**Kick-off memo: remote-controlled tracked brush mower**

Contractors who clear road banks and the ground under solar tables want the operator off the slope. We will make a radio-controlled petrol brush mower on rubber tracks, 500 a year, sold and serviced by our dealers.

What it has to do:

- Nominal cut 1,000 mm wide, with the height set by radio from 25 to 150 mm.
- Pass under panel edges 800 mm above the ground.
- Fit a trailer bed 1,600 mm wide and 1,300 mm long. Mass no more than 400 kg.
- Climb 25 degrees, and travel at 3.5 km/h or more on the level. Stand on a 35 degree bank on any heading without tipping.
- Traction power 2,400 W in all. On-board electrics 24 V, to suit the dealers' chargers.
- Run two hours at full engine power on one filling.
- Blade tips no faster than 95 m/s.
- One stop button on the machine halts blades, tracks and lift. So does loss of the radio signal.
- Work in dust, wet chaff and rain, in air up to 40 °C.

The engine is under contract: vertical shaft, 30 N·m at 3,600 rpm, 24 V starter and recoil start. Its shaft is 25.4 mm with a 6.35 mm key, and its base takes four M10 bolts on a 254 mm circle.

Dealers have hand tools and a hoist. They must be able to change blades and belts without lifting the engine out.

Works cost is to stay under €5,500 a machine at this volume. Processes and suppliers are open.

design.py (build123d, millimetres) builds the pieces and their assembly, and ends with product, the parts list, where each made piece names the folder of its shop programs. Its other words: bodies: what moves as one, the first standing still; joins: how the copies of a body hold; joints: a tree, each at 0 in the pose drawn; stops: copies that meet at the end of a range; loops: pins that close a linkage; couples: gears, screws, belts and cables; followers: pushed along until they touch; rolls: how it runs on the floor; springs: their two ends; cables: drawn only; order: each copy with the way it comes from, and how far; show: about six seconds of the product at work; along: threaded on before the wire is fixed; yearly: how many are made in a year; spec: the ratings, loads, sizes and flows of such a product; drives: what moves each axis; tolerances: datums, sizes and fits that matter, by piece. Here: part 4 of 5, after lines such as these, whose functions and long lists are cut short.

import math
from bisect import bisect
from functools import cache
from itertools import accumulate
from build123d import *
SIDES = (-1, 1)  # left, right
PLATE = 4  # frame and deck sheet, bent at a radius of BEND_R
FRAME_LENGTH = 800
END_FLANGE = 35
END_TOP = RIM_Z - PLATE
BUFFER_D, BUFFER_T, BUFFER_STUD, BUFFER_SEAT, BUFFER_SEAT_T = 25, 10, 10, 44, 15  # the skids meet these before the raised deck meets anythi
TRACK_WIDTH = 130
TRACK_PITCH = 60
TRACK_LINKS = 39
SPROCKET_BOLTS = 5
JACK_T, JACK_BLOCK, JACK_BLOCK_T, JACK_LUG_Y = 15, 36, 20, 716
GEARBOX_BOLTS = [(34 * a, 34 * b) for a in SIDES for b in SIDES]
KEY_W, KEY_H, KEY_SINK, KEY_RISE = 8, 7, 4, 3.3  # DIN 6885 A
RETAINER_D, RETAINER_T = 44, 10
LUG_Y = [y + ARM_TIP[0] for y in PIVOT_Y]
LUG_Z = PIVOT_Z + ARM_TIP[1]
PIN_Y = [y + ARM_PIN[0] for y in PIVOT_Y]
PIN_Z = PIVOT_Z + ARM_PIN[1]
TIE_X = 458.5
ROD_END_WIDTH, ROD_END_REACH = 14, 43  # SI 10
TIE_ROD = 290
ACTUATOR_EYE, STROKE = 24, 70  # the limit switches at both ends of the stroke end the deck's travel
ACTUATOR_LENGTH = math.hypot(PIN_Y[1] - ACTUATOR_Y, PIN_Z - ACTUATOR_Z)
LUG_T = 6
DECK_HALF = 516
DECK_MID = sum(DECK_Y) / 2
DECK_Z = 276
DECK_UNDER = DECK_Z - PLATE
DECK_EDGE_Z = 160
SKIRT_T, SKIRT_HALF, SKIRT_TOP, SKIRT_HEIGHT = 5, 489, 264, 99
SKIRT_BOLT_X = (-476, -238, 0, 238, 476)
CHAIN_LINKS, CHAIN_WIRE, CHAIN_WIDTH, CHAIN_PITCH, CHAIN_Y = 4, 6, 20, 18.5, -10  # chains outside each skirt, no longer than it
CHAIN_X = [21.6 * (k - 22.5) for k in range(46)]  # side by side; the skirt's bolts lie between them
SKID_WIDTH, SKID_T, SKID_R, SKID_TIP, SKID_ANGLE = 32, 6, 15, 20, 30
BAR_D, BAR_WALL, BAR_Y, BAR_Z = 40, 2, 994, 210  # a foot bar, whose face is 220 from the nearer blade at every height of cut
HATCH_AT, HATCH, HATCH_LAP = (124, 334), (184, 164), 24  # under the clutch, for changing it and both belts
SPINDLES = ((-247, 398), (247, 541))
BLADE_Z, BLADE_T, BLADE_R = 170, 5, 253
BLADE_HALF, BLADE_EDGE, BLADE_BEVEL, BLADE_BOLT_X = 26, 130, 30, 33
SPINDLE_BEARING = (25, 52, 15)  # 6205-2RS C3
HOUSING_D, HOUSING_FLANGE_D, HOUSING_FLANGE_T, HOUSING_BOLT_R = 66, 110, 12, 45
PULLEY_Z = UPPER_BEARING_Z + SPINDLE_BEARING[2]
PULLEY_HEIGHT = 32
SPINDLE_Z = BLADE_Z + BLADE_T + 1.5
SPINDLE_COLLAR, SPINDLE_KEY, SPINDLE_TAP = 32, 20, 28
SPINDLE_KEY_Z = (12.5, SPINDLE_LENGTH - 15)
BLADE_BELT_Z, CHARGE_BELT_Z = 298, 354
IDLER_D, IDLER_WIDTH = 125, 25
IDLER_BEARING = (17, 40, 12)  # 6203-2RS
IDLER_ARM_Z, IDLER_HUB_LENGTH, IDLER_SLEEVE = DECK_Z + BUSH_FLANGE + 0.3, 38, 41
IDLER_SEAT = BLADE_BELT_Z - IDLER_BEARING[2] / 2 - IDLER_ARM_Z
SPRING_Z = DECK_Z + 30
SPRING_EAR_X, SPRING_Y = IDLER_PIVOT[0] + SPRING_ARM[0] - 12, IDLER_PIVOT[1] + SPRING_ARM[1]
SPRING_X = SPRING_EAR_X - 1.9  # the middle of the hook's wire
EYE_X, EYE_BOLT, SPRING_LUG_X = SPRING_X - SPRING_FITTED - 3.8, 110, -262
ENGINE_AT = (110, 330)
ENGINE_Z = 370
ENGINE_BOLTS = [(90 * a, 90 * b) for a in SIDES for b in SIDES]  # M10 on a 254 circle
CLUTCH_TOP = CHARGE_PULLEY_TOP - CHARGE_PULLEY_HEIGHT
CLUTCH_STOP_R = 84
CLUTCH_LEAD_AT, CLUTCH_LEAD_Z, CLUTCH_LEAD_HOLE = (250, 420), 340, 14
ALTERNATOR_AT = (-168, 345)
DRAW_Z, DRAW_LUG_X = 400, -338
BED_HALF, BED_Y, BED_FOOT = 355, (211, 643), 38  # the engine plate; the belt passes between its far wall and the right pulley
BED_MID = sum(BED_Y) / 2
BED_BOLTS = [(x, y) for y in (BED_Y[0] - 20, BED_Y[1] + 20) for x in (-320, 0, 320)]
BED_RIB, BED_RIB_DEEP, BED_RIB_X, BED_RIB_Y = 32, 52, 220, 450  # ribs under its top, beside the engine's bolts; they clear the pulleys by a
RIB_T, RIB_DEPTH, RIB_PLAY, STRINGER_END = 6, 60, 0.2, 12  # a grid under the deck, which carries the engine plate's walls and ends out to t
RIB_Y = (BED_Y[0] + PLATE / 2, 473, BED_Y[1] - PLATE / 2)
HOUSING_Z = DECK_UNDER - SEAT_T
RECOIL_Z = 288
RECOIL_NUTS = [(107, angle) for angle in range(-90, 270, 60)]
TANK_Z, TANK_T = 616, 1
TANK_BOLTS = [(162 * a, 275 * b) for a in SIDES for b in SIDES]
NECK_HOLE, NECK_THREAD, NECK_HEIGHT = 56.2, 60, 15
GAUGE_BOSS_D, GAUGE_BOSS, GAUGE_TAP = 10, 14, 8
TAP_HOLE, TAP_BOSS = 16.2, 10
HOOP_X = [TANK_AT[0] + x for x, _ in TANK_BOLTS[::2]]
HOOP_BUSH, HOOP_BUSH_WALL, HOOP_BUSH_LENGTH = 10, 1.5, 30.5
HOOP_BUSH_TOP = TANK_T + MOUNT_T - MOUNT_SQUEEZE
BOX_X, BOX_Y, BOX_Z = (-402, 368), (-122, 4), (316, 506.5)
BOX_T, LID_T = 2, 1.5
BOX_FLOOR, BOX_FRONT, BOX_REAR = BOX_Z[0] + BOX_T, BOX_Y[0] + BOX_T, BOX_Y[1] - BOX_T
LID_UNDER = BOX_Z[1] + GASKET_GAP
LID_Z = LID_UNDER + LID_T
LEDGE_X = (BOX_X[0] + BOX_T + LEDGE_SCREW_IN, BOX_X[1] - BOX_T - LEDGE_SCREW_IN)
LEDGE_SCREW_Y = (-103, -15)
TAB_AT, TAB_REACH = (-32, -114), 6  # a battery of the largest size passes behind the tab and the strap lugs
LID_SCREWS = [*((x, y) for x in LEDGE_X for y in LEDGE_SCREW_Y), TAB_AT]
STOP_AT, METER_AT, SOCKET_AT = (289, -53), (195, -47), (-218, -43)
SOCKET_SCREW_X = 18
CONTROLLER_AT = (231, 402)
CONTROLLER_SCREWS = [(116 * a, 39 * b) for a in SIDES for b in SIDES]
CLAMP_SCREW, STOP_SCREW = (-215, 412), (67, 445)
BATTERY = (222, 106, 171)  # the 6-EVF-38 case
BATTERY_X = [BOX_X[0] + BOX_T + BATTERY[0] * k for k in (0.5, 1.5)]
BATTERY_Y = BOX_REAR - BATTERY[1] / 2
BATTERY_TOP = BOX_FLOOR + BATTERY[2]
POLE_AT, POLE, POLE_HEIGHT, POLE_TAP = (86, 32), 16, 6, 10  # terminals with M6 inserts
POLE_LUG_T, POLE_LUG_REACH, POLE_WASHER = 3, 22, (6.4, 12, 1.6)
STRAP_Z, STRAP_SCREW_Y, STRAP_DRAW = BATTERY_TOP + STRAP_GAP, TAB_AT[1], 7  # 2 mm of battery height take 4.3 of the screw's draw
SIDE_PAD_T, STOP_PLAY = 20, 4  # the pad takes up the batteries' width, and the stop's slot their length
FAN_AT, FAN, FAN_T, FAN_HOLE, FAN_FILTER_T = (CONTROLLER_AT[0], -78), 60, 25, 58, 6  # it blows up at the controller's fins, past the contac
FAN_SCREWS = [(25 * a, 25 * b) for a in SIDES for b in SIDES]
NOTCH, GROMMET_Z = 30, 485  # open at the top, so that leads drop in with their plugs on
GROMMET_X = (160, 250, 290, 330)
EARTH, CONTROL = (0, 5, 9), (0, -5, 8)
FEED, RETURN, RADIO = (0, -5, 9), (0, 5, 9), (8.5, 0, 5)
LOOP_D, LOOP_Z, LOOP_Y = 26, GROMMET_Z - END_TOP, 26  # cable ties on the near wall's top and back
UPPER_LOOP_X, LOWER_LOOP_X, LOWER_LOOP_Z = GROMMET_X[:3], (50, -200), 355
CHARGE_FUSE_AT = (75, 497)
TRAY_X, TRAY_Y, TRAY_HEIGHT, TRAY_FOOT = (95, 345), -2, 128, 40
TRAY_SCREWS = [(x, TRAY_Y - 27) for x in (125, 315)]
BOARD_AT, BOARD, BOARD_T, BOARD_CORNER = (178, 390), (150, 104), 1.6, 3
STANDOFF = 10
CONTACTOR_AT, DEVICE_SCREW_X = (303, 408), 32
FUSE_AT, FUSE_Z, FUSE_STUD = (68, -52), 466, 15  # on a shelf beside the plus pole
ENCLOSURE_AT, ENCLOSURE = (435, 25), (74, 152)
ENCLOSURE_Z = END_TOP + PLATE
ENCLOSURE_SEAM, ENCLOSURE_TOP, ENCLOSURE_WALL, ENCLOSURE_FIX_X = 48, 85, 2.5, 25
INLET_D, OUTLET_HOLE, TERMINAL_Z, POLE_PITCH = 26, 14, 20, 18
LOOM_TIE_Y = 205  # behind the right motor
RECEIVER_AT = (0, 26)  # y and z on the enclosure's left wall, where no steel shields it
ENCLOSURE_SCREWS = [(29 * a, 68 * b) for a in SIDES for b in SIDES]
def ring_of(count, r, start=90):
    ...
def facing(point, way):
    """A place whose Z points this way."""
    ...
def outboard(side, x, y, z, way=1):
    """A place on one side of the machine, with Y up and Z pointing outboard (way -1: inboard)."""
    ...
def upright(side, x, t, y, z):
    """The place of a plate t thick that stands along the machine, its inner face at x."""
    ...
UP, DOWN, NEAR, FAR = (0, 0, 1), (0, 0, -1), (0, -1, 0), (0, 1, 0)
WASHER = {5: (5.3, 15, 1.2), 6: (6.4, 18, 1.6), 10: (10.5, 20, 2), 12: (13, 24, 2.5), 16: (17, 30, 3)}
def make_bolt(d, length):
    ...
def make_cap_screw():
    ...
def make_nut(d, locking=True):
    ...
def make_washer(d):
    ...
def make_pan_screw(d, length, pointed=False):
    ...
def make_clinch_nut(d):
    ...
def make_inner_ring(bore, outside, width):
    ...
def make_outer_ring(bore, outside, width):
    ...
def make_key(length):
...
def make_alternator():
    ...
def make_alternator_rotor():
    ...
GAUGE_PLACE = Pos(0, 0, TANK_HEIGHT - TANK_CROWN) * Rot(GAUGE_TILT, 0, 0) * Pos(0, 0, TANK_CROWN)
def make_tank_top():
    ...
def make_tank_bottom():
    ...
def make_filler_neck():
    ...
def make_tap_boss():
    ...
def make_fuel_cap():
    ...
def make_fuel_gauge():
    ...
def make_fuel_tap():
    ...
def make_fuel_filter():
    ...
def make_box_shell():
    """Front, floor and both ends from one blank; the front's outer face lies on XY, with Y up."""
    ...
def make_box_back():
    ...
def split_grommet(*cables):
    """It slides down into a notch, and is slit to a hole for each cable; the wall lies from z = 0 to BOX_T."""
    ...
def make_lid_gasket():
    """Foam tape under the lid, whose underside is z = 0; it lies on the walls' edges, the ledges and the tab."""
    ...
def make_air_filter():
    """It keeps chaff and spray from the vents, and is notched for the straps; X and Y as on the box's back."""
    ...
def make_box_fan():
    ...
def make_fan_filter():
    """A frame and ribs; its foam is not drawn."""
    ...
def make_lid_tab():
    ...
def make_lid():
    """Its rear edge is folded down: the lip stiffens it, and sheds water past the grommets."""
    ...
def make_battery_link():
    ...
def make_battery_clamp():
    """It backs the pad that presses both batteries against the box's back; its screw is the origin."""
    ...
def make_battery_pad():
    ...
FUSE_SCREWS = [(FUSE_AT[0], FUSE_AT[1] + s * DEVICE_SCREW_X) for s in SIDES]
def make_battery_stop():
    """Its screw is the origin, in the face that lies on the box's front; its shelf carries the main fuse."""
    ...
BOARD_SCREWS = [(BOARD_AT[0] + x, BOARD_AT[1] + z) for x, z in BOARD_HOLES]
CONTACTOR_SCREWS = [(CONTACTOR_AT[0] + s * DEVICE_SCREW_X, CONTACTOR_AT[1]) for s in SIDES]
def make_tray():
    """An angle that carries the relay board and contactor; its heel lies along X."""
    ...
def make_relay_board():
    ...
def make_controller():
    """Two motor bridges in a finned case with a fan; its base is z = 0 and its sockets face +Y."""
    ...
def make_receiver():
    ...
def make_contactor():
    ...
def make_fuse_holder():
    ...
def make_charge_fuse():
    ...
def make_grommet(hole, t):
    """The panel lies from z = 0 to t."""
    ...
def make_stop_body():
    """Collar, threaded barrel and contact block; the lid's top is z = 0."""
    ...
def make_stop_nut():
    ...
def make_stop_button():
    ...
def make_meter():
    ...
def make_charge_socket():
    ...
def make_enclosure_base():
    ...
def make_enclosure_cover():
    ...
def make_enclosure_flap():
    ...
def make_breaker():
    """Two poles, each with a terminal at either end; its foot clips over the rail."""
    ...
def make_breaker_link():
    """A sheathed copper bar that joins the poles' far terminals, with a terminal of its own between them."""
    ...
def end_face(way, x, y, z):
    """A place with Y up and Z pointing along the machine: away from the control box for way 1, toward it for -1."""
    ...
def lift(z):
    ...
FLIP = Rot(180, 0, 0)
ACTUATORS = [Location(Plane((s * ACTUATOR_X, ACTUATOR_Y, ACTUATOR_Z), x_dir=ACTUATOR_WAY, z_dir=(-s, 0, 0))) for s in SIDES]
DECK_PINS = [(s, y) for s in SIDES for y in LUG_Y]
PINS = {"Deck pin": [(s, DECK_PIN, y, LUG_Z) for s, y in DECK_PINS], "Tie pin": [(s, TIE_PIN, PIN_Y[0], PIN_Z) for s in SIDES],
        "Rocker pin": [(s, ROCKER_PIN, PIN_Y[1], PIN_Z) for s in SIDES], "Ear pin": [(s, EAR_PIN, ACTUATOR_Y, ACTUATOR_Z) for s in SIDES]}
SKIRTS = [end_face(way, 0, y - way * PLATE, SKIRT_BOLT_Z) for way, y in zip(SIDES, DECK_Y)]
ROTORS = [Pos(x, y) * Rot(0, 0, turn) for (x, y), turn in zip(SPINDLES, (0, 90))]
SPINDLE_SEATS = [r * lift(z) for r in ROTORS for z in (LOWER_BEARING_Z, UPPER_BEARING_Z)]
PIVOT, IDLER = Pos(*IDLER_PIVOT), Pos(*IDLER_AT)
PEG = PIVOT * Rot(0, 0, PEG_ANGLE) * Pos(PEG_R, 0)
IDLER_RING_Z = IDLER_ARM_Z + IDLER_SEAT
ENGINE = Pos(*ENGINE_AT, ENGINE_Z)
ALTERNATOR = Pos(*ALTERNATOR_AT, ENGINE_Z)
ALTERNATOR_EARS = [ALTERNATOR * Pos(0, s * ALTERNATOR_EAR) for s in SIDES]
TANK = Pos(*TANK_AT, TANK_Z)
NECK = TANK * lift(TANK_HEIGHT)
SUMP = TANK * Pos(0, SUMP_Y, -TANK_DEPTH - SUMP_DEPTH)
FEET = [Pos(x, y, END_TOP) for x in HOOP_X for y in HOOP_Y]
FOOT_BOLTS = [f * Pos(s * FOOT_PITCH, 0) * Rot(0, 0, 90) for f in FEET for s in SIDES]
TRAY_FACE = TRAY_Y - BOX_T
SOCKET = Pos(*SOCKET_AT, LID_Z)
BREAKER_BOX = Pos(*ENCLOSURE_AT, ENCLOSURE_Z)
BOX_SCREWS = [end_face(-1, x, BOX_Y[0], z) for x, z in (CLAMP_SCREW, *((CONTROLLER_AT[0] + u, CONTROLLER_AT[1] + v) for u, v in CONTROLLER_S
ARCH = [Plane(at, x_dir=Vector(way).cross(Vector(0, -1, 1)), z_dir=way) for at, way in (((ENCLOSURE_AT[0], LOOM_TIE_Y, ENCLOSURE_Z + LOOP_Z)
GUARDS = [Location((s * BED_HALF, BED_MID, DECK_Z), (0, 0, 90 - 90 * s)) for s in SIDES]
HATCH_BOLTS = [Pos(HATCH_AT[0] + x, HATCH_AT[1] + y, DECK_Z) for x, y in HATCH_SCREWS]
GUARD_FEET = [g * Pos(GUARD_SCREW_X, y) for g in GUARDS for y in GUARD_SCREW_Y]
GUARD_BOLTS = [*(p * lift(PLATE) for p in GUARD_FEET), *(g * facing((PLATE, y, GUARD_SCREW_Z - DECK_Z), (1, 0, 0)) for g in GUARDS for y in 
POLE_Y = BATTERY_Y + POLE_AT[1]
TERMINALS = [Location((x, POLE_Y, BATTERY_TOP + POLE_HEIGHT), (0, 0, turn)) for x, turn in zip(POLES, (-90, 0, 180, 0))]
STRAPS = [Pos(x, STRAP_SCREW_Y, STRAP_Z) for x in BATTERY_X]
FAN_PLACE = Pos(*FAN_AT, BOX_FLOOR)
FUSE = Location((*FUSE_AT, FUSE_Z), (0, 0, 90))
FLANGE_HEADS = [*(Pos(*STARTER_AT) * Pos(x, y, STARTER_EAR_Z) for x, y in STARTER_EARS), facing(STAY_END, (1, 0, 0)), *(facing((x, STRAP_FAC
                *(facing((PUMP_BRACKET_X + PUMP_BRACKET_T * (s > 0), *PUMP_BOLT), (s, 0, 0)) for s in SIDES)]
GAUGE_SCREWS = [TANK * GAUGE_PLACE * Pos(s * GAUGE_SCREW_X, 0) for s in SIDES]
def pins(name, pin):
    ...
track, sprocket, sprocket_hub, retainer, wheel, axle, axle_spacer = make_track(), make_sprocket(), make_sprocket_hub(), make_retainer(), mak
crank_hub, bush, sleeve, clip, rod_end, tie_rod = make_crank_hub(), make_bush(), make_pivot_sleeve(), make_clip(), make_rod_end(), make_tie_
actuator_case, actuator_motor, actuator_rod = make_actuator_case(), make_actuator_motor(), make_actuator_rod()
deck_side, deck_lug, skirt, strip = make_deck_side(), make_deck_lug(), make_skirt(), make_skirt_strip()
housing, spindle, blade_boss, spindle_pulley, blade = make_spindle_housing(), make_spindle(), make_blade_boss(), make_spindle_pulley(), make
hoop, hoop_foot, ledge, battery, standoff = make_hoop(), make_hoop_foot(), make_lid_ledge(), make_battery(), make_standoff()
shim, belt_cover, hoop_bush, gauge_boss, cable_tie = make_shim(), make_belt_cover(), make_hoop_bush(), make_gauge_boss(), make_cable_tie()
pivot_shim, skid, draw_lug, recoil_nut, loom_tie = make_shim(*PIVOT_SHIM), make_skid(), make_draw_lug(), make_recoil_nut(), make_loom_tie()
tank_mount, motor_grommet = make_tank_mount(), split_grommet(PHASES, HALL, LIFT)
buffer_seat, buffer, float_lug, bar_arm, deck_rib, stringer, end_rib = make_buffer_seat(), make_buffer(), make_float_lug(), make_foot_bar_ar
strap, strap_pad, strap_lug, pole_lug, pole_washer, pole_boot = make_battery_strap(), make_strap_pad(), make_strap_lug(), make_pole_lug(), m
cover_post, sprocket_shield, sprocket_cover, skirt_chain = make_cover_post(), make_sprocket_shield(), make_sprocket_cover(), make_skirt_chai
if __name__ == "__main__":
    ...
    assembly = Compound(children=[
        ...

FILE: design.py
        *[facing((s * TIE_X, (sum(PIN_Y) + TIE_ROD) / 2, PIN_Z), FAR) * tie_rod for s in SIDES],  # Tie rod
        *[a * actuator_case for a in ACTUATORS],  # Actuator case
        *[a * Pos(ACTUATOR_MOTOR_AT) * actuator_motor for a in ACTUATORS],  # Actuator motor
        *[a * Pos(ACTUATOR_LENGTH, 0) * actuator_rod for a in ACTUATORS],  # Actuator rod
        *pins("Deck pin", make_deck_pin()),  # Deck pin
        *pins("Tie pin", make_tie_pin()),  # Tie pin
        *pins("Rocker pin", make_rocker_pin()),  # Rocker pin
        *pins("Ear pin", make_ear_pin()),  # Ear pin
        *[outboard(s, x, y, LUG_Z) * make_washer(10) for s, y in DECK_PINS for x in DECK_WASHER_X],  # Deck washer
        *[outboard(s, span[1], y, z) * Rot(0, 0, 90 - 90 * s if span is DECK_PIN else -90) * clip for places in PINS.values() for s, span, y, z in places],  # Pin clip

        Pos(0, DECK_MID, DECK_Z) * make_deck_top(),  # Deck top-1
        *[outboard(s, DECK_HALF, DECK_MID, DECK_EDGE_Z) * deck_side for s in SIDES],  # Deck side
        *[upright(s, DECK_HALF, LUG_T, LUG_Y[0], LUG_Z) * float_lug for s in SIDES],  # Float lug
        *[upright(s, DECK_HALF, LUG_T, LUG_Y[1], LUG_Z) * deck_lug for s in SIDES],  # Deck lug
        *[end_face(-1, 0, y + RIB_T / 2, DECK_UNDER) * deck_rib for y in RIB_Y],  # Deck rib
        *[upright(s, BED_HALF - RIB_T / 2, RIB_T, BED_MID, DECK_UNDER) * stringer for s in SIDES],  # Deck stringer
        Pos(*SPINDLES[0], HOUSING_Z) * make_left_spindle_seat(),  # Left spindle seat-1
        Pos(*SPINDLES[1], HOUSING_Z) * make_right_spindle_seat(),  # Right spindle seat-1
        *[upright(s, DECK_HALF, LUG_T, BAR_Y, BAR_Z) * bar_arm for s in SIDES],  # Foot bar arm
        outboard(1, 0, BAR_Y, BAR_Z) * make_foot_bar(),  # Foot bar-1
        *[outboard(s, DECK_HALF + LUG_T, BAR_Y, BAR_Z) * make_bar_plug() for s in SIDES],  # Bar plug
        *[Pos(s * (DECK_HALF - PLATE + SKID_WIDTH / 2), DECK_MID, DECK_EDGE_Z) * skid for s in SIDES],  # Skid
        *[p * skirt for p in SKIRTS],  # Skirt
        *[p * lift(SKIRT_T) * strip for p in SKIRTS],  # Skirt strip
        *[p * Pos(x, CHAIN_Y, SKIRT_T + PLATE) * skirt_chain for p in SKIRTS for x in CHAIN_X],  # Skirt chain
        *[p * Pos(x, 0, SKIRT_T + PLATE) * make_bolt(6, 25) for p in SKIRTS for x in SKIRT_BOLT_X],  # Skirt bolt
        *[p * Pos(x, 0, -PLATE) * FLIP * make_nut(6) for p in SKIRTS for x in SKIRT_BOLT_X],  # Skirt nut
        *[Pos(x, y, HOUSING_Z) * housing for x, y in SPINDLES],  # Spindle housing
        *[Pos(x + u, y + v, DECK_Z) * make_bolt(8, 25) for x, y in SPINDLES for u, v in ring_of(4, HOUSING_BOLT_R, 45)],  # Housing bolt
        *[seat * make_inner_ring(*SPINDLE_BEARING) for seat in SPINDLE_SEATS],  # Spindle bearing inner ring
        *[seat * make_outer_ring(*SPINDLE_BEARING) for seat in SPINDLE_SEATS],  # Spindle bearing outer ring
        *[r * lift(SPINDLE_Z) * spindle for r in ROTORS],  # Spindle
        *[r * Pos(0, SPINDLE_BEARING[0] / 2 - KEY_SINK, SPINDLE_Z + z) * make_key(SPINDLE_KEY) for r in ROTORS for z in SPINDLE_KEY_Z],  # Spindle key
        *[r * lift(PULLEY_Z) * spindle_pulley for r in ROTORS],  # Spindle pulley
        *[r * lift(BLADE_Z + BLADE_T) * blade_boss for r in ROTORS],  # Blade boss
        *[r * lift(BLADE_Z) * blade for r in ROTORS],  # Blade
        *[r * lift(PULLEY_Z + PULLEY_HEIGHT) * retainer for r in ROTORS],  # Retainer
        *[r * lift(PULLEY_Z + PULLEY_HEIGHT + RETAINER_T) * make_bolt(12, 30) for r in ROTORS],  # Hub bolt
        *[r * lift(BLADE_Z) * FLIP * make_washer(12) for r in ROTORS],  # Blade washer
        *[r * lift(BLADE_Z - WASHER[12][2]) * FLIP * make_bolt(12, 30) for r in ROTORS],  # Blade centre bolt
        *[r * Pos(s * BLADE_BOLT_X, 0, BLADE_Z) * FLIP * make_bolt(10, 16) for r in ROTORS for s in SIDES],  # Blade bolt
        PIVOT * lift(IDLER_ARM_Z) * make_idler_arm(),  # Idler arm-1
        PIVOT * lift(IDLER_ARM_Z) * make_idler_hub(),  # Idler hub-1
        *[PIVOT * end * bush for end in (lift(IDLER_ARM_Z) * FLIP, lift(IDLER_ARM_Z + IDLER_HUB_LENGTH))],  # Crank bush
        PIVOT * lift(DECK_Z) * make_idler_sleeve(),  # Idler sleeve-1
        *[PIVOT * lift(z) * make_washer(16) for z in (DECK_Z + IDLER_SLEEVE, DECK_UNDER - WASHER[16][2])],  # Pivot washer
        PIVOT * lift(DECK_Z + IDLER_SLEEVE + WASHER[16][2]) * make_bolt(16, 80),  # Idler pivot bolt-1
        PIVOT * lift(DECK_UNDER - WASHER[16][2]) * FLIP * make_nut(16),  # Pivot nut-5
        PEG * lift(DECK_Z) * make_cap_screw(),  # Idler stop screw-1
        PEG * lift(DECK_UNDER) * FLIP * make_nut(8),  # Idler stop nut-1
        IDLER * lift(IDLER_ARM_Z) * make_idler_stud(),  # Idler stud-1
        IDLER * lift(IDLER_RING_Z) * make_inner_ring(*IDLER_BEARING),  # Idler bearing inner ring-1
        IDLER * lift(BLADE_BELT_Z) * make_idler_pulley(),  # Idler pulley-1
        IDLER * lift(IDLER_RING_Z + IDLER_BEARING[2]) * make_washer(10),  # Idler washer-1
        IDLER * lift(IDLER_RING_Z + IDLER_BEARING[2] + WASHER[10][2]) * make_bolt(10, 20),  # Idler bolt-1
        end_face(-1, SPRING_EAR_X, SPRING_Y + LUG_T / 2, SPRING_Z) * make_spring_ear(),  # Spring ear-1
        facing((SPRING_X, SPRING_Y, SPRING_Z), (-1, 0, 0)) * make_idler_spring(),  # Idler spring-1
        end_face(-1, EYE_X, SPRING_Y, SPRING_Z) * make_eye_bolt(),  # Eye bolt-1
        *[facing((x, SPRING_Y, SPRING_Z), (way, 0, 0)) * make_nut(8, False) for x, way in ((SPRING_LUG_X, 1), (SPRING_LUG_X - LUG_T, -1))],  # Eye bolt nut
        lift(BLADE_BELT_Z) * make_blade_belt(),  # Blade belt-1
        Pos(*HATCH_AT, DECK_UNDER - PLATE) * make_hatch_cover(),  # Hatch cover-1
        *[p * make_clinch_nut(6) for p in HATCH_BOLTS],  # Clinch nut M6
        *[p * lift(-2 * PLATE) * FLIP * make_bolt(6, 12) for p in HATCH_BOLTS],  # Deck screw
        *[g * belt_cover for g in GUARDS],  # Belt cover
        *[p * lift(-PLATE) * FLIP * make_clinch_nut(6) for p in GUARD_FEET],  # Clinch nut M6
        *[p * make_washer(6) for p in GUARD_BOLTS],  # Guard washer
        *[p * lift(WASHER[6][2]) * make_bolt(6, 16) for p in GUARD_BOLTS],  # Guard screw

        Pos(0, BED_MID, ENGINE_Z) * make_engine_plate(),  # Engine plate-1
        *[upright(s, BED_HALF - RIB_T, RIB_T, BED_MID, ENGINE_Z - PLATE) * end_rib for s in SIDES],  # Plate end rib
        end_face(-1, 0, BED_RIB_Y + RIB_T / 2, ENGINE_Z - PLATE) * make_plate_cross_rib(),  # Plate cross rib-1
        upright(1, BED_RIB_X - RIB_T / 2, RIB_T, BED_MID, ENGINE_Z - PLATE) * make_plate_rib(),  # Plate rib-1
        outboard(1, BED_RIB_X - RIB_T / 2, CLUTCH_LEAD_AT[1], CLUTCH_LEAD_Z) * make_grommet(CLUTCH_LEAD_HOLE, RIB_T),  # Rib grommet-1
        *[upright(-1, -x, LUG_T, y, z) * draw_lug for x, y, z in ((DRAW_LUG_X, ALTERNATOR_AT[1], DRAW_Z), (SPRING_LUG_X, SPRING_Y, SPRING_Z))],  # Draw lug
        end_face(-1, ENGINE_AT[0] + CLUTCH_STOP_R + 2, ENGINE_AT[1] + LUG_T / 2, ENGINE_Z - PLATE) * make_clutch_stop(),  # Clutch stop-1
        Pos(*CLUTCH_LEAD_AT, ENGINE_Z - PLATE) * make_grommet(CLUTCH_LEAD_HOLE, PLATE),  # Plate grommet-1
        *[Pos(x, y, DECK_UNDER) * FLIP * make_bolt(10, 25) for x, y in BED_BOLTS],  # Plate bolt
        *[Pos(x, y, DECK_Z + PLATE) * make_nut(10) for x, y in BED_BOLTS],  # Plate nut
        ENGINE * make_crankcase(),  # Crankcase-1
        ENGINE * make_crankshaft(),  # Crankshaft-1
        ENGINE * make_cowl(),  # Engine cowl-1
        ENGINE * make_cowl_bolt(),  # Cowl bolt-1
        ENGINE * lift(RECOIL_Z) * make_recoil_cover(),  # Recoil cover-1
        *[ENGINE * Rot(0, 0, angle) * Pos(r, 0, RECOIL_Z + 2) * recoil_nut for r, angle in RECOIL_NUTS],  # Recoil nut
        ENGINE * lift(RECOIL_Z) * facing(ROPE_AT, NEAR) * Rot(0, 0, -39) * make_recoil_handle(),  # Recoil handle-1
        ENGINE * make_dipstick_tube(),  # Dipstick tube-1
        ENGINE * Pos(DIPSTICK[1]) * make_dipstick_cap(),  # Dipstick cap-1
        ENGINE * Pos(*STARTER_AT) * make_starter(),  # Starter motor-1
        ENGINE * Pos(*STARTER_AT) * make_starter_head(),  # Starter head-1
        ENGINE * make_pump_bracket(),  # Pump bracket-1
        *[ENGINE * p * make_flange_head() for p in FLANGE_HEADS],  # Flange bolt
        ENGINE * Pos(*STARTER_AT) * facing((0, -46, 66), NEAR) * make_boot(10, 11),  # Starter boot-1
        ENGINE * Pos(SOLENOID_AT) * make_solenoid(),  # Starter solenoid-1
        *[ENGINE * Pos(SOLENOID_AT) * Pos(10 * s, 0, 64) * make_boot(6, 11) for s in SIDES],  # Solenoid boot
        ENGINE * make_air_box(),  # Air filter box-1
        ENGINE * make_fuel_pump(),  # Fuel pump-1
        ENGINE * make_pump_hose(),  # Pump hose-1
        ENGINE * Location(Plane(FILTER_AT, z_dir=FILTER_WAY)) * make_fuel_filter(),  # Fuel filter-1
        ENGINE * make_muffler(),  # Muffler-1
        ENGINE * make_muffler_guard(),  # Muffler guard-1
        *[ENGINE * Pos(x, y, -PLATE) * FLIP * make_bolt(10, 20) for x, y in ENGINE_BOLTS],  # Engine bolt
        Pos(*ENGINE_AT, CLUTCH_TOP) * make_charge_pulley(),  # Charge pulley-1
        ENGINE * make_clutch_field(),  # Clutch field-1
        ENGINE * make_clutch_rotor(),  # Clutch pulley-1
        ENGINE * lift(CLUTCH_FACE) * FLIP * make_crank_bolt(),  # Crankshaft bolt-1
        ALTERNATOR * make_alternator(),  # Alternator case-1
        ALTERNATOR * make_alternator_rotor(),  # Alternator rotor-1
        ALTERNATOR * facing((20, -82, 92), NEAR) * make_boot(14, 12),  # Alternator boot-1
        *[p * lift(12) * make_bolt(10, 35) for p in ALTERNATOR_EARS],  # Alternator bolt
        *[p * lift(-PLATE) * FLIP * make_washer(10) for p in ALTERNATOR_EARS],  # Alternator washer
        *[p * lift(-PLATE - WASHER[10][2]) * FLIP * make_nut(10) for p in ALTERNATOR_EARS],  # Alternator nut
        facing((DRAW_LUG_X - LUG_T, ALTERNATOR_AT[1], DRAW_Z), (-1, 0, 0)) * make_bolt(8, 100),  # Draw bolt-1
        lift(CHARGE_BELT_Z) * make_charge_belt(),  # Charge belt-1
        *[Location(place) * loom_tie for place in ARCH[2:]],  # Loom tie

        *[Location(Plane((x, FRAME_LENGTH / 2, END_TOP + PLATE), x_dir=FAR, z_dir=(1, 0, 0))) * hoop for x in HOOP_X],  # Tank hoop
        *[TANK * Pos(x, y, HOOP_BUSH_TOP - HOOP_BUSH_LENGTH) * hoop_bush for x, y in TANK_BOLTS],  # Hoop bush
        *[f * hoop_foot for f in FEET],  # Hoop foot

        *[p * lift(PLATE) * make_bolt(6, 16) for p in FOOT_BOLTS],  # Foot bolt
        *[p * lift(-PLATE) * FLIP * make_nut(6) for p in FOOT_BOLTS],  # Foot nut
        TANK * make_tank_top(),  # Tank top-1
        TANK * make_tank_bottom(),  # Tank bottom-1
        NECK * make_filler_neck(),  # Filler neck-1
        NECK * lift(NECK_HEIGHT) * make_fuel_cap(),  # Fuel cap-1
        TANK * GAUGE_PLACE * make_fuel_gauge(),  # Fuel gauge-1
        *[p * lift(-TANK_T) * gauge_boss for p in GAUGE_SCREWS],  # Gauge boss
        *[p * lift(3) * make_pan_screw(4, 10) for p in GAUGE_SCREWS],  # Gauge screw
        SUMP * make_tap_boss(),  # Tap boss-1
        SUMP * lift(-TAP_BOSS) * make_fuel_tap(),  # Fuel tap-1
        *[TANK * Pos(x, y) * tank_mount for x, y in TANK_BOLTS],  # Tank mount
        *[TANK * Pos(x, y, HOOP_BUSH_TOP) * make_washer(6) for x, y in TANK_BOLTS],  # Tank washer
        *[TANK * Pos(x, y, HOOP_BUSH_TOP + WASHER[6][2]) * make_bolt(6, 45) for x, y in TANK_BOLTS],  # Tank bolt
        *[TANK * Pos(x, y, HOOP_BUSH_TOP - HOOP_BUSH_LENGTH) * FLIP * make_nut(6) for x, y in TANK_BOLTS],  # Tank nut

        end_face(-1, 0, BOX_Y[0], 0) * make_box_shell(),  # Box shell-1
        end_face(-1, 0, BOX_Y[1], 0) * make_box_back(),  # Box back-1
        *[Location((x, sum(LEDGE_SCREW_Y) / 2, BOX_Z[1]), (0, 0, turn)) * ledge for x, turn in zip(LEDGE_X, (0, 180))],  # Lid ledge
        Pos(*TAB_AT, BOX_Z[1]) * make_lid_tab(),  # Lid tab-1
        lift(LID_UNDER) * make_lid(),  # Lid-1
        lift(LID_UNDER) * make_lid_gasket(),  # Lid gasket-1
        end_face(-1, 0, BOX_REAR, 0) * make_air_filter(),  # Air filter mat-1
        FAN_PLACE * make_box_fan(),  # Box fan-1
        FAN_PLACE * lift(-BOX_T - FAN_FILTER_T) * make_fan_filter(),  # Fan filter-1
        *[FAN_PLACE * Pos(x, y, -BOX_T - FAN_FILTER_T) * FLIP * make_pan_screw(4, 40) for x, y in FAN_SCREWS],  # Fan screw
        *[FAN_PLACE * Pos(x, y, FAN_T) * make_nut(4) for x, y in FAN_SCREWS],  # Fan nut
        *[Pos(x, y, LID_Z) * make_pan_screw(4, 8) for x, y in LID_SCREWS],  # Lid screw
        Pos(*STOP_AT, LID_Z) * make_stop_body(),  # Stop switch-1
        Pos(*STOP_AT, LID_UNDER) * make_stop_nut(),  # Stop switch nut-1
        Pos(*STOP_AT, LID_Z) * make_stop_button(),  # Emergency stop button-1
        Pos(*METER_AT, LID_Z) * make_meter(),  # Battery meter-1
        SOCKET * make_charge_socket(),  # Charging socket-1
        *[SOCKET * Pos(s * SOCKET_SCREW_X, 0, 2) * make_pan_screw(3, 10) for s in SIDES],  # Socket screw
        *[SOCKET * Pos(s * SOCKET_SCREW_X, 0, -LID_T) * FLIP * make_nut(3) for s in SIDES],  # Socket nut
        *[Pos(x, BATTERY_Y, BOX_FLOOR) * battery for x in BATTERY_X],  # Battery
        *[p * pole_lug for p in TERMINALS[::3]],  # Pole lug
        Pos(sum(BATTERY_X) / 2, POLE_Y, BATTERY_TOP + POLE_HEIGHT) * make_battery_link(),  # Battery link-1
        *[p * lift(POLE_LUG_T) * pole_washer for p in TERMINALS],  # Pole washer
        *[p * lift(POLE_LUG_T + POLE_WASHER[2]) * make_bolt(6, 12) for p in TERMINALS],  # Pole screw
        *[p * lift(-POLE_HEIGHT) * pole_boot for p in TERMINALS],  # Pole boot
        *[p * strap for p in STRAPS],  # Battery strap
        *[Pos(x, BATTERY_Y, STRAP_Z) * strap_pad for x in BATTERY_X],  # Strap pad
        *[p * lift(-STRAP_DRAW) * strap_lug for p in STRAPS],  # Strap lug
        *[p * lift(PLATE) * make_pan_screw(5, 20) for p in STRAPS],  # Strap screw
        end_face(-1, CLAMP_SCREW[0], BOX_FRONT + BOX_T, CLAMP_SCREW[1]) * make_battery_clamp(),  # Battery clamp-1
        end_face(-1, CLAMP_SCREW[0], BOX_FRONT + BOX_T + SIDE_PAD_T, CLAMP_SCREW[1]) * make_battery_pad(),  # Battery pad-1
        Pos(STOP_SCREW[0], BOX_FRONT, STOP_SCREW[1]) * make_battery_stop(),  # Battery stop-1
        end_face(1, CLAMP_SCREW[0], BOX_FRONT + BOX_T, CLAMP_SCREW[1]) * make_clinch_nut(5),  # Clinch nut M5-1
        end_face(1, CONTROLLER_AT[0], BOX_FRONT, CONTROLLER_AT[1]) * make_controller(),  # Motor controller-1
        *[p * make_washer(5) for p in BOX_SCREWS],  # Box washer
        *[p * lift(WASHER[5][2]) * make_bolt(5, 10) for p in BOX_SCREWS[:-1]],  # Box screw
        BOX_SCREWS[-1] * lift(WASHER[5][2]) * make_bolt(5, 16),  # Battery stop screw-1
        BOX_SCREWS[-1] * lift(-2 * BOX_T) * FLIP * make_washer(5),  # Box washer-7
        BOX_SCREWS[-1] * lift(-2 * BOX_T - WASHER[5][2]) * FLIP * make_nut(5),  # Battery stop nut-1
        Pos(0, TRAY_Y, BOX_FLOOR) * make_tray(),  # Tray-1
        *[Pos(x, y, BOX_FLOOR + BOX_T) * make_clinch_nut(5) for x, y in TRAY_SCREWS],  # Clinch nut M5
        *[Pos(x, y, BOX_Z[0]) * FLIP * make_bolt(5, 10) for x, y in TRAY_SCREWS],  # Box screw
        *[end_face(-1, x, TRAY_Y, z) * standoff for x, z in BOARD_SCREWS],  # Standoff
        end_face(-1, BOARD_AT[0], TRAY_Y - STANDOFF, BOARD_AT[1]) * make_relay_board(),  # Relay board-1
        *[end_face(-1, x, TRAY_Y - STANDOFF - BOARD_T, z) * make_pan_screw(3, 6) for x, z in BOARD_SCREWS],  # Board screw
        end_face(-1, CONTACTOR_AT[0], TRAY_FACE, CONTACTOR_AT[1]) * make_contactor(),  # Main contactor-1
        *[end_face(1, x, TRAY_Y, z) * make_clinch_nut(4) for x, z in CONTACTOR_SCREWS],  # Clinch nut M4
        *[end_face(-1, x, TRAY_FACE - 4, z) * make_pan_screw(4, 8) for x, z in CONTACTOR_SCREWS],  # Device screw
        FUSE * make_fuse_holder(),  # Main fuse-1
        *[FUSE * Pos(s * FUSE_STUD, 0, 32) * make_boot(8.7, 9) for s in SIDES],  # Fuse boot
        *[Pos(x, y, FUSE_Z - BOX_T) * FLIP * make_clinch_nut(4) for x, y in FUSE_SCREWS],  # Clinch nut M4
        *[Pos(x, y, FUSE_Z + 4) * make_pan_screw(4, 8) for x, y in FUSE_SCREWS],  # Device screw
        *[end_face(1, x, BOX_REAR, GROMMET_Z) * motor_grommet for x in GROMMET_X[:2]],  # Motor grommet
        end_face(1, GROMMET_X[2], BOX_REAR, GROMMET_Z) * split_grommet(EARTH, CONTROL),  # Engine grommet-1
        end_face(1, GROMMET_X[3], BOX_REAR, GROMMET_Z) * split_grommet(FEED, RETURN, RADIO),  # Breaker grommet-1
        end_face(-1, CHARGE_FUSE_AT[0], BOX_REAR, CHARGE_FUSE_AT[1]) * make_charge_fuse(),  # Charge fuse-1
        *[Pos(x, LOOP_Y, END_TOP) * cable_tie for x in UPPER_LOOP_X],  # Cable tie
        *[facing((x, PLATE + END_FLANGE, LOWER_LOOP_Z), FAR) * Rot(0, 0, 90) * cable_tie for x in LOWER_LOOP_X],  # Cable tie
        Pos(*ENCLOSURE_AT, END_TOP) * make_loom_bracket(),  # Loom bracket-1
        Pos(ENCLOSURE_AT[0], LOOM_TIE_Y, ENCLOSURE_Z) * cable_tie,  # Cable tie-6
        BREAKER_BOX * make_enclosure_base(),  # Enclosure base-1
        BREAKER_BOX * facing((0, ENCLOSURE[1] / 2 - ENCLOSURE_WALL, TERMINAL_Z), FAR) * make_grommet(OUTLET_HOLE, ENCLOSURE_WALL),  # Enclosure grommet-1
        BREAKER_BOX * make_breaker(),  # Main breaker switch-1
        BREAKER_BOX * make_breaker_link(),  # Breaker link-1
        BREAKER_BOX * facing((ENCLOSURE_WALL - ENCLOSURE[0] / 2, *RECEIVER_AT), (1, 0, 0)) * Rot(0, 0, 90) * make_receiver(),  # Radio receiver-1
        BREAKER_BOX * make_enclosure_cover(),  # Enclosure cover-1
        BREAKER_BOX * lift(ENCLOSURE_TOP) * make_enclosure_flap(),  # Enclosure flap-1
        *[BREAKER_BOX * Pos(x, y, ENCLOSURE_TOP - 4) * make_pan_screw(3.5, 45, True) for x, y in ENCLOSURE_SCREWS],  # Cover screw
        *[BREAKER_BOX * Pos(s * ENCLOSURE_FIX_X, 0, 3) * make_pan_screw(4, 20) for s in SIDES],  # Enclosure screw
        *[BREAKER_BOX * Pos(s * ENCLOSURE_FIX_X, 0, -2 * PLATE) * FLIP * make_nut(4) for s in SIDES],  # Enclosure nut
    ])


# ---------------------------------------------------------------- Pieces

RED, BLACK, ZINC = "#b5202c paint", "black paint", "zinc steel"
S355, S235, DC01, C45, FREE = "structural steel S355", "mild steel S235", "steel DC01", "steel C45", "free-cutting steel 11SMnPb30"
MADE = {
    (S235, RED): ["Left wall", "Right wall", "Near wall", "Far wall", "Gearbox plate", "Bracket pad", "Track beam", "Tension lug", "Deck top", "Deck side", "Hatch cover", "Sprocket cover", "Sprocket shield", "Engine plate", "Draw lug", "Clutch stop", "Lid ledge", "Lid tab", "Loom bracket",
                  "Near wall plate", "Buffer seat", "Deck rib", "Deck stringer", "Left spindle seat", "Right spindle seat", "Plate end rib", "Plate cross rib", "Plate rib", "Belt cover", "Strap lug"],
    (S355, RED): ["Wall post", "Cover post", "Sill tube", "Rim tube", "Beam bracket", "Pivot boss", "Actuator shelf", "Actuator gusset", "Actuator ear", "Deck lug", "Float lug", "Skid", "Foot bar", "Foot bar arm"],
    (S355, BLACK): ["Crank hub", "Lift arm", "Tie lever", "Bell crank", "Rocker lever", "Cross tube", "Idler arm", "Idler hub", "Idler stud", "Spring ear"],
    (S235, BLACK): ["Tank hoop", "Hoop bush", "Hoop foot"],
    (S235, ZINC): ["Skirt strip"],
    (S355, ZINC): ["Tension block", "Retainer", "Battery strap"],
    (DC01, RED): ["Box shell", "Box back"],
    (DC01, ZINC): ["Battery clamp", "Battery stop", "Tray"],
    (C45, ZINC): ["Wheel axle", "Sprocket hub", "Spindle", "Blade boss", "Deck pin", "Tie pin", "Rocker pin", "Ear pin"],
    ("alloy steel 42CrMo4", "chrome"): ["Pivot sleeve", "Idler sleeve"],
    ("spring steel", ZINC): ["Idler spring"],
    (FREE, ZINC): ["Axle spacer"],
    ("ductile iron", BLACK): ["Track wheel"],
    ("aluminium 6061-T6", "aluminium"): ["Spindle housing", "Spindle pulley", "Charge pulley"],
    ("phosphor bronze", "bronze"): ["Crank bush"],
    ("wear steel 450 HB", BLACK): ["Blade", "Sprocket"],
    ("stainless steel 304", "stainless steel"): ["Lid"],
    ("rubber EPDM", "black rubber"): ["Skirt"],
    ("FR4", "green plastic"): ["Relay board"],
}
STANDARD = {
    "ISO4017 M5x10 thread lock": ["Box screw"], "ISO4017 M6x12 thread lock": ["Deck screw"], "ISO4017 M6x16 thread lock": ["Guard screw"], "ISO4017 M8x25 thread lock": ["Sprocket bolt", "Housing bolt", "Cover bolt"], "ISO4017 M8x100 thread lock": ["Draw bolt"],
    "ISO4017 M10x16 thread lock": ["Blade bolt"], "ISO4017 M10x20 thread lock": ["Engine bolt", "Idler bolt"], "ISO4017 M10x25 thread lock": ["Gearbox bolt"],
    "ISO4017 M12x25 thread lock": ["Axle bolt"], "ISO4017 M12x30 thread lock": ["Blade centre bolt", "Hub bolt"], "ISO4017 M12x45 thread lock": ["Tension axle bolt"],
    "ISO7045 M3x6 thread lock": ["Board screw"], "ISO7045 M4x8 thread lock": ["Lid screw", "Device screw"], "ISO7045 M4x10 thread lock": ["Gauge screw"], "ISO7045 M5x20 nylon patch": ["Strap screw"],
    "ISO4017 M5x16": ["Battery stop screw"], "ISO4017 M6x12": ["Pole screw"], "ISO4017 M6x16": ["Foot bolt"], "ISO4017 M6x25": ["Skirt bolt"], "ISO4017 M6x45": ["Tank bolt"], "ISO4762 M8x16": ["Idler stop screw"],
    "ISO4017 M10x25": ["Plate bolt"], "ISO4017 M10x35": ["Alternator bolt"], "ISO4017 M10x80": ["Jack screw"], "ISO4017 M16x80": ["Idler pivot bolt"], "ISO4017 M16x120": ["Pivot bolt"],
    "ISO7045 M3x10": ["Socket screw"], "ISO7045 M4x20": ["Enclosure screw"], "ISO7045 M4x40": ["Fan screw"], "TAPPING 3.5x45": ["Cover screw"], "ROD M10x290": ["Tie rod"],
    "ISO10511 M3": ["Socket nut"], "ISO10511 M4": ["Enclosure nut", "Fan nut"], "ISO7040 M5": ["Battery stop nut"], "ISO7040 M6": ["Skirt nut", "Foot nut", "Tank nut"], "ISO7040 M8": ["Idler stop nut"], "ISO7040 M10": ["Plate nut", "Alternator nut"], "ISO7040 M16": ["Pivot nut"],
    "ISO4032 M8": ["Eye bolt nut"], "ISO4032 M10": ["Jack nut", "Tie rod nut"], "ISO7089 M6": ["Pole washer"], "ISO7089 M10": ["Alternator washer", "Deck washer", "Idler washer"], "ISO7089 M12": ["Axle washer", "Blade washer"], "ISO7089 M16": ["Pivot washer"],
    "DIN6799 8": ["Pin clip"], "CLINCH M4": ["Clinch nut M4"], "CLINCH M5": ["Clinch nut M5"], "CLINCH M6": ["Clinch nut M6"], "STANDOFF M3x10": ["Standoff"],
}


def unit(name, material, finish, grams, *threads):
    return {"bought": name, "material": material, "finish": finish, "grams": grams, **({"threads": list(threads)} if threads else {})}


def thread(d, pitch, start, end, male=False):
    return {"male": male, "d": d, "pitch": pitch, "from": list(start), "to": list(end)}


GEARMOTOR = "brushless gear motor 24 V 1200 W 3000 rpm, planetary and spur gearbox 28:1, Hall encoder, spring brake 8 N m"
ACTUATOR = f"linear actuator 24 V 70 W, 4000 N, {STROKE} mm stroke, self-locking lead screw, limit switches"
PETROL_ENGINE = "vertical-shaft petrol engine 452 cm3, 12 kW at 3600 rpm, 24 V starter and recoil start"
CLUTCH = "electromagnetic blade clutch-brake 24 V 50 W, 110 N m"
GENERATOR = "alternator 28 V 80 A with regulator"
STOP = "emergency stop switch 22 mm, twist release, 2 NC 10 A"
CASE = "IP65 enclosure for two DIN modules"
BREAKER = "two-pole DC circuit breaker 125 A for 35 mm DIN rail, with series link"
MAIN_FUSE = "bolt-down fuse 150 A 32 V in covered holder"
FUEL_TANK = "generator fuel tank 12 l, coated inside and leak-tested, with rubber mounts"
BELT_IDLER = f"flat idler pulley {IDLER_D} mm with sealed ball bearing 6203-2RS"
BOUGHT = {
    **{f"{place} bearing {ring} ring": unit(f"sealed ball bearing {size}-2RS C3", "steel", "steel", grams) for place, size, weights in (("Wheel", 6204, (30, 76)), ("Spindle", 6205, (38, 90)))
       for ring, grams in zip(("inner", "outer"), weights)},
    "Idler pulley": unit(BELT_IDLER, "steel", "zinc steel", 480),
    "Idler bearing inner ring": unit(BELT_IDLER, "steel", "steel", 22),
    "Eye bolt": unit(f"eye bolt M8 x {EYE_BOLT}, threaded to the eye", "steel", "zinc steel", 55, thread(8, 1.25, (-15, 0, 0), (-EYE_BOLT, 0, 0), True)),
    "Track": unit(f"rubber track {TRACK_WIDTH} x {TRACK_PITCH} x {TRACK_LINKS} with steel cords and cores", "rubber NR", "black rubber", 12000),
    "Gear case": unit(GEARMOTOR, "aluminium", "dark grey paint", 2600, *(thread(10, 1.5, (x, y, 0), (x, y, -18)) for x, y in GEARBOX_BOLTS)),
    "Output shaft": unit(GEARMOTOR, "steel", "steel", 1700, thread(12, 1.75, (0, 0, SHAFT_END), (0, 0, SHAFT_END - 28))),
    "Output bearing": unit(GEARMOTOR, "steel", "steel", 200),
    "Output tail bearing": unit(GEARMOTOR, "steel", "steel", 105),
    "Output lip seal": unit(GEARMOTOR, "rubber NBR", "black rubber", 20),
    "Planet carrier": unit(GEARMOTOR, "steel", "steel", 580),
    "Motor housing": unit(GEARMOTOR, "aluminium", "black paint", 900),
    "Motor stator": unit(GEARMOTOR, "steel", "copper", 2800),
    "Motor rotor": unit(GEARMOTOR, "steel", "steel", 1600),
    "Motor bearing": unit(GEARMOTOR, "steel", "steel", 45),
    "Hall encoder": unit(GEARMOTOR, "FR4", "green plastic", 15),
    "Motor brake": unit(GEARMOTOR, "steel", "zinc steel", 1200),
    "Sprocket key": unit("parallel key DIN 6885 A 8 x 7 x 40", "steel", "steel", 17),
    "Spindle key": unit("parallel key DIN 6885 A 8 x 7 x 20", "steel", "steel", 8),
    "Axle shim": unit("shim ring DIN 988 20 x 28 x 0.5", "steel", "steel", 1),
    "Pivot shim": unit("support ring DIN 988 22 x 32 x 2", "steel", "steel", 7),
    "Rod end": unit("rod end SI 10, female M10", "steel", "zinc steel", 76, thread(10, 1.5, (0, 0, ROD_END_REACH), (0, 0, 20))),
    "Actuator case": unit(ACTUATOR, "aluminium", "#a9a8a0 paint", 1400),
    "Actuator motor": unit(ACTUATOR, "steel", "black paint", 1000),
    "Actuator rod": unit(ACTUATOR, "stainless steel", "chrome", 400),
    "Blade belt": unit("V-belt B 70, 17 x 11, aramid cord", "rubber CR", "black rubber", 330),
    "Charge belt": unit("cogged V-belt AX 32, 13 x 8", "rubber CR", "black rubber", 90),
    "Crankcase": unit(PETROL_ENGINE, "aluminium", "#6f625c paint", 17500, *(thread(10, 1.5, (x, y, 0), (x, y, 20)) for x, y in ENGINE_BOLTS)),
    "Crankshaft": unit(PETROL_ENGINE, "steel", "steel", 11000, thread(CRANK_BOLT_D, 1.27, (0, 0, CRANK_END), (0, 0, CRANK_END + 32))),
    "Engine cowl": unit(PETROL_ENGINE, "PP", "#33342f plastic", 1300),
    "Recoil cover": unit(PETROL_ENGINE, "steel", "#8e2234 paint", 900),
    "Recoil nut": unit(PETROL_ENGINE, "steel", "zinc steel", 4),
    "Cowl bolt": unit(PETROL_ENGINE, "steel", "zinc steel", 14),
    "Recoil handle": unit(PETROL_ENGINE, "PP", "black plastic", 30),
    "Dipstick tube": unit(PETROL_ENGINE, "PA6", "black plastic", 70),
    "Dipstick cap": unit(PETROL_ENGINE, "PA6", "#d9a928 plastic", 30),
    "Starter motor": unit(PETROL_ENGINE, "steel", "black paint", 1650),
    "Starter head": unit(PETROL_ENGINE, "aluminium", "aluminium", 250),
    "Pump bracket": unit(PETROL_ENGINE, "steel", "zinc steel", 200),
    "Flange bolt": unit(PETROL_ENGINE, "steel", "zinc steel", 4),
    "Starter solenoid": unit(PETROL_ENGINE, "steel", "zinc steel", 180),
    "Starter boot": unit(PETROL_ENGINE, "rubber EPDM", "black rubber", 2),
    "Solenoid boot": unit(PETROL_ENGINE, "rubber EPDM", "black rubber", 1),
    "Air filter box": unit(PETROL_ENGINE, "PP", "#2b2c29 plastic", 400),
    "Fuel pump": unit(PETROL_ENGINE, "PA6", "black plastic", 70),
    "Pump hose": unit(PETROL_ENGINE, "rubber NBR", "black rubber", 15),
    "Fuel filter": unit(PETROL_ENGINE, "PA6", "#cfc8b4 plastic", 15),
    "Muffler": unit(PETROL_ENGINE, "steel", "black paint", 1900),
    "Muffler guard": unit(PETROL_ENGINE, "steel", "#77766e paint", 300),
    "Crankshaft bolt": unit("flange bolt 7/16-20 UNF x 28, grade 8, thread lock", "steel", "zinc steel", 60, thread(CRANK_BOLT_D, 1.27, (0, 0, 0), (0, 0, -28), True)),
    "Clutch field": unit(CLUTCH, "steel", "zinc steel", 1400),
    "Clutch pulley": unit(CLUTCH, "steel", "zinc steel", 2900),
    "Alternator case": unit(GENERATOR, "aluminium", "#6b6360 paint", 3700, thread(8, 1.25, (-90, 0, DRAW_Z - ENGINE_Z), (-58, 0, DRAW_Z - ENGINE_Z))),
    "Alternator rotor": unit(GENERATOR, "steel", "steel", 2700),
    "Alternator boot": unit(GENERATOR, "rubber EPDM", "black rubber", 3),
    "Tank top": unit(FUEL_TANK, "steel", "#9c2a35 paint", 2050),
    "Tank bottom": unit(FUEL_TANK, "steel", "#9c2a35 paint", 2050),
    "Filler neck": unit(FUEL_TANK, "steel", "#9c2a35 paint", 110, thread(NECK_THREAD, 1.5, (0, 0, NECK_HEIGHT), (0, 0, 6), True)),
    "Tap boss": unit(FUEL_TANK, "steel", "#9c2a35 paint", 35, thread(10, 1.25, (0, 0, -TAP_BOSS), (0, 0, 2))),
    "Gauge boss": unit(FUEL_TANK, "steel", "#9c2a35 paint", 8, thread(4, 0.7, (0, 0, 0), (0, 0, -GAUGE_TAP))),
    "Tank mount": unit(FUEL_TANK, "rubber NBR", "black rubber", 2),
    "Box washer": unit("large washer ISO 7093 M5, yellow zinc", "steel", "#b8984e paint", 1.5),
    **{name: unit("large washer ISO 7093 M6", "steel", "zinc steel", 3) for name in ("Tank washer", "Guard washer")},
    "Deck buffer": unit(f"rubber buffer {BUFFER_D} x {BUFFER_T}, 70 Shore A, with a stud M6 x {BUFFER_STUD}, thread lock", "rubber NR", "black rubber", 14, thread(6, 1, (0, 0, 0), (0, 0, -BUFFER_STUD), True)),
    "Fuel cap": unit("vented fuel cap M60 x 1.5 with gasket", "steel", "chrome", 110, thread(NECK_THREAD, 1.5, (0, 0, -10), (0, 0, 0))),
    "Fuel gauge": unit("float fuel gauge with gasket", "PA6", "black plastic", 45),
    "Fuel tap": unit("fuel tap M10 x 1.25 for 6 mm hose", "zinc", "dark grey paint", 70, thread(10, 1.25, (0, 0, 0), (0, 0, 10), True)),
    "Stop switch": unit(STOP, "PA6", "#e0a020 plastic", 45, thread(22, 1, (0, 0, -1), (0, 0, -16), True)),
    "Stop switch nut": unit(STOP, "PA6", "black plastic", 3, thread(22, 1, (0, 0, 0), (0, 0, -7))),
    "Emergency stop button": unit(STOP, "PA6", "#d8403c plastic", 12),
    "Battery meter": unit("snap-in battery meter 24 V, IP65 with gasket", "ABS", "black plastic", 20),
    "Charging socket": unit("charging socket 24 V 10 A with cap", "PA6", "black plastic", 20),
    "Battery": unit("sealed lead-acid battery 12 V 40 Ah", "ABS", "#2a2a2c plastic", 11500,
                    *(thread(6, 1, (s * POLE_AT[0], POLE_AT[1], BATTERY[2] + POLE_HEIGHT), (s * POLE_AT[0], POLE_AT[1], BATTERY[2] + POLE_HEIGHT - POLE_TAP)) for s in SIDES)),
    "Pole lug": unit("crimp lug 25 mm2 for M6, tinned", "copper", "tin", 11),
    "Battery link": unit("braided battery link 25 mm2, 50 mm between holes, sleeved", "copper", "black rubber", 18),
    "Pole boot": unit("clip-on battery terminal cover for a 16 mm terminal", "rubber EPDM", "black rubber", 3),
    "Fuse boot": unit(MAIN_FUSE, "rubber EPDM", "black rubber", 1),
    "Strap pad": unit("self-adhesive pad of microcellular polyurethane, 4 mm", "foam", "black rubber", 2),
    "Box fan": unit("axial fan 60 x 25, 24 V 3 W, 40 m3/h, IP68, brushless", "PBT-GF30", "black plastic", 80),
    "Fan filter": unit("filter guard for a 60 mm fan, with 30 ppi foam", "PA6", "black plastic", 10),
    "Motor controller": unit("two-channel brushless motor controller 24 V 2 x 90 A with fan, radio inputs, enable input, and brake outputs on a separate logic supply", "aluminium", "aluminium", 1400, *(thread(5, 0.8, (x, y, 0), (x, y, 12)) for x, y in CONTROLLER_SCREWS)),
    "Radio receiver": unit("radio receiver 2.4 GHz 5 V, 6 channels of 5 V pulses, with failsafe", "ABS", "black plastic", 15),
    "Main contactor": unit("DC contactor 24 V 200 A", "PA6", "black plastic", 330),
    "Main fuse": unit(MAIN_FUSE, "PA6", "black plastic", 60),
    "Charge fuse": unit("blade fuse 15 A 32 V in a self-adhesive in-line holder", "PA6", "black plastic", 12),
    "Cable tie": unit("push-mount cable tie for a 6.6 mm hole", "PA6", "black plastic", 2),
    "Battery pad": unit("self-adhesive EPDM foam pad", "foam", "black rubber", 15),
    "Bar plug": unit("ribbed rubber end plug for tube 40 x 2", "rubber EPDM", "black rubber", 12),
    "Skirt chain": unit("short-link steel chain 6 x 18.5, four links, zinc-plated after welding", "steel", "zinc steel", 58),
    "Lid gasket": unit("self-adhesive EPDM foam tape 3 mm", "foam", "black rubber", 8),
    "Air filter mat": unit("self-adhesive filter foam 4 mm, 30 ppi", "foam", "black rubber", 2),
    "Loom tie": unit("cable tie 4.8 mm", "PA6", "black plastic", 1),
    **{f"{place} grommet": unit(f"slit drop-in grommet {NOTCH} mm for cables of {sizes} mm", "rubber EPDM", "black rubber", 7) for place, sizes in (("Motor", "16, 6 and 5"), ("Engine", "9 and 8"), ("Breaker", "9, 9 and 5"))},
    "Enclosure grommet": unit("rubber grommet for a 14 mm hole in a 2.5 mm wall", "rubber EPDM", "black rubber", 1),
    "Plate grommet": unit("rubber grommet for a 14 mm hole", "rubber EPDM", "black rubber", 1),
    "Rib grommet": unit("rubber grommet for a 14 mm hole in a 6 mm wall", "rubber EPDM", "black rubber", 1),
    "Enclosure base": unit(CASE, "ASA", "#c4c4b8 plastic", 125),
    "Enclosure cover": unit(CASE, "ASA", "#c4c4b8 plastic", 80),
    "Enclosure flap": unit(CASE, "PC", "#aeb0aa plastic", 24),
    "Main breaker switch": unit(BREAKER, "PA6", "white plastic", 260),
    "Breaker link": unit(BREAKER, "copper", "grey plastic", 30),
}
TAPPED = {"Tension lug": [thread(10, 1.5, (0, 0, 0), (0, 0, JACK_T))], "Idler stud": [thread(10, 1.5, (0, 0, IDLER_SEAT + IDLER_BEARING[2] - 0.5), (0, 0, 0))],
          "Buffer seat": [thread(6, 1, (0, 0, -BUFFER_SEAT_T), (0, 0, 0))], "Strap lug": [thread(5, 0.8, (0, 0, 0), (0, 0, -LUG_T))]}
PIECES = {
    **{name: {"folder": name.lower().replace(" ", "_"), "material": material, "finish": finish, **({"threads": TAPPED[name]} if name in TAPPED else {})} for (material, finish), names in MADE.items() for name in names},
    **{name: {"bought": size} for size, names in STANDARD.items() for name in names},
    **BOUGHT,
}


# ---------------------------------------------------------------- What moves as one

def some(name, *numbers):
    return [f"{name}-{k}" for k in numbers]


def first(name, count):
    return some(name, *range(1, count + 1))


def share(name, k, count):
    """The k-th set of count copies."""
    return some(name, *range((k - 1) * count + 1, k * count + 1))


def each(k, *names):
    return [f"{name}-{k}" for name in names]


def hanger(k):
    """A pin that the deck hangs on, with what it carries."""
    return each(k, "Deck pin", "Pin clip") + share("Deck washer", k, 3)


HANDS = ((1, "left", -1), (2, "right", 1))
WHEEL_NAMES = [f"{hand} {place} wheel" for _, hand, _ in HANDS for place in ("near", "middle", "far")]
ENGINE_PARTS = each(1, "Crankcase", "Engine cowl", "Recoil cover", "Recoil handle", "Dipstick tube", "Dipstick cap", "Starter motor", "Starter solenoid", "Air filter box", "Fuel pump", "Pump hose", "Fuel filter", "Muffler", "Muffler guard")
ENGINE_PARTS += [*each(1, "Cowl bolt", "Starter boot", "Starter head", "Pump bracket"), *first("Recoil nut", 6), *first("Flange bolt", len(FLANGE_HEADS)), *first("Solenoid boot", 2)]
SEATS = each(1, "Left spindle seat", "Right spindle seat")
PLATE_RIBS = [*first("Plate end rib", 2), *each(1, "Plate cross rib", "Plate rib")]
BODIES = {
    "frame": [],
    **{f"{hand} sprocket": each(k, "Sprocket", "Sprocket hub", "Output shaft", "Sprocket key", "Retainer", "Hub bolt") + share("Sprocket bolt", k, SPROCKET_BOLTS) for k, hand, _ in HANDS},
    **{f"{hand} carrier": each(k, "Planet carrier") for k, hand, _ in HANDS},
    **{f"{hand} rotor": each(k, "Motor rotor") for k, hand, _ in HANDS},
    **{name: each(k, "Track wheel") + share("Wheel bearing outer ring", k, 2) for k, name in enumerate(WHEEL_NAMES, 1)},
    "rocker": ["Cross tube-1", *some("Crank hub", 2, 4), *some("Crank bush", 3, 4, 7, 8), *first("Bell crank", 2), *first("Rocker lever", 2), *first("Rocker pin", 2), *some("Pin clip", 7, 8), *hanger(2), *hanger(4)],
    **{f"{hand} crank": [f"Crank hub-{2 * k - 1}", *share("Crank bush", 2 * k - 1, 2), *each(k, "Lift arm", "Tie lever", "Tie pin"), f"Pin clip-{4 + k}", *hanger(2 * k - 1)] for k, hand, _ in HANDS},
    **{f"{hand} tie rod": each(k, "Tie rod") + share("Rod end", k, 2) + share("Tie rod nut", k, 2) for k, hand, _ in HANDS},
    **{f"{hand} actuator": each(k, "Actuator case", "Actuator motor") for k, hand, _ in HANDS},
    **{f"{hand} ram": each(k, "Actuator rod") for k, hand, _ in HANDS},
    "deck": [*each(1, "Deck top", "Engine plate", "Plate grommet", "Draw bolt", "Clutch stop", "Clutch field", "Alternator case", "Alternator boot", "Blade belt", "Charge belt", "Hatch cover"), *first("Draw lug", 2), *first("Loom tie", 2),
             *each(1, "Idler sleeve", "Idler pivot bolt", "Idler stop screw", "Idler stop nut", "Idler spring", "Eye bolt"), *first("Eye bolt nut", 2), *some("Pivot washer", 5, 6), "Pivot nut-5",
             *ENGINE_PARTS, *first("Deck side", 2), *first("Deck lug", 2), *first("Float lug", 2), *first("Skid", 2), *first("Skirt", 2), *first("Skirt strip", 2), *first("Skirt chain", 2 * len(CHAIN_X)), *first("Skirt bolt", 10), *first("Skirt nut", 10),
             *first("Spindle housing", 2), *first("Housing bolt", 8), *first("Spindle bearing outer ring", 4), *first("Plate bolt", 6), *first("Plate nut", 6), *first("Engine bolt", 4),
             *first("Alternator bolt", 2), *first("Alternator washer", 2), *first("Alternator nut", 2), *first("Belt cover", 2), *first("Clinch nut M6", 14), *first("Deck screw", 6),
             *first("Guard washer", 16), *first("Guard screw", 16), *first("Deck rib", 3), *first("Deck stringer", 2), *SEATS, *first("Foot bar arm", 2), "Foot bar-1", *first("Bar plug", 2), *PLATE_RIBS, "Rib grommet-1"],
    "crankshaft": each(1, "Crankshaft", "Charge pulley", "Clutch pulley", "Crankshaft bolt"),  # the clutch is drawn engaged; without current its pulley is braked and the shaft runs on
    **{f"{hand} blade": each(k, "Spindle", "Spindle pulley", "Blade boss", "Blade", "Blade washer", "Blade centre bolt") + each(k + 2, "Retainer", "Hub bolt") + share("Spindle key", k, 2) + share("Spindle bearing inner ring", k, 2) + share("Blade bolt", k, 2) for k, hand, _ in HANDS},
    "idler arm": [*each(1, "Idler arm", "Idler hub", "Idler stud", "Spring ear", "Idler bearing inner ring", "Idler washer", "Idler bolt"), *some("Crank bush", 9, 10)],
    "belt idler": ["Idler pulley-1"],
    "alternator": ["Alternator rotor-1"],
    "stop button": ["Emergency stop button-1"],
    "breaker flap": ["Enclosure flap-1"],
}

WALLS = {1: "Left wall-1", 2: "Right wall-1"}
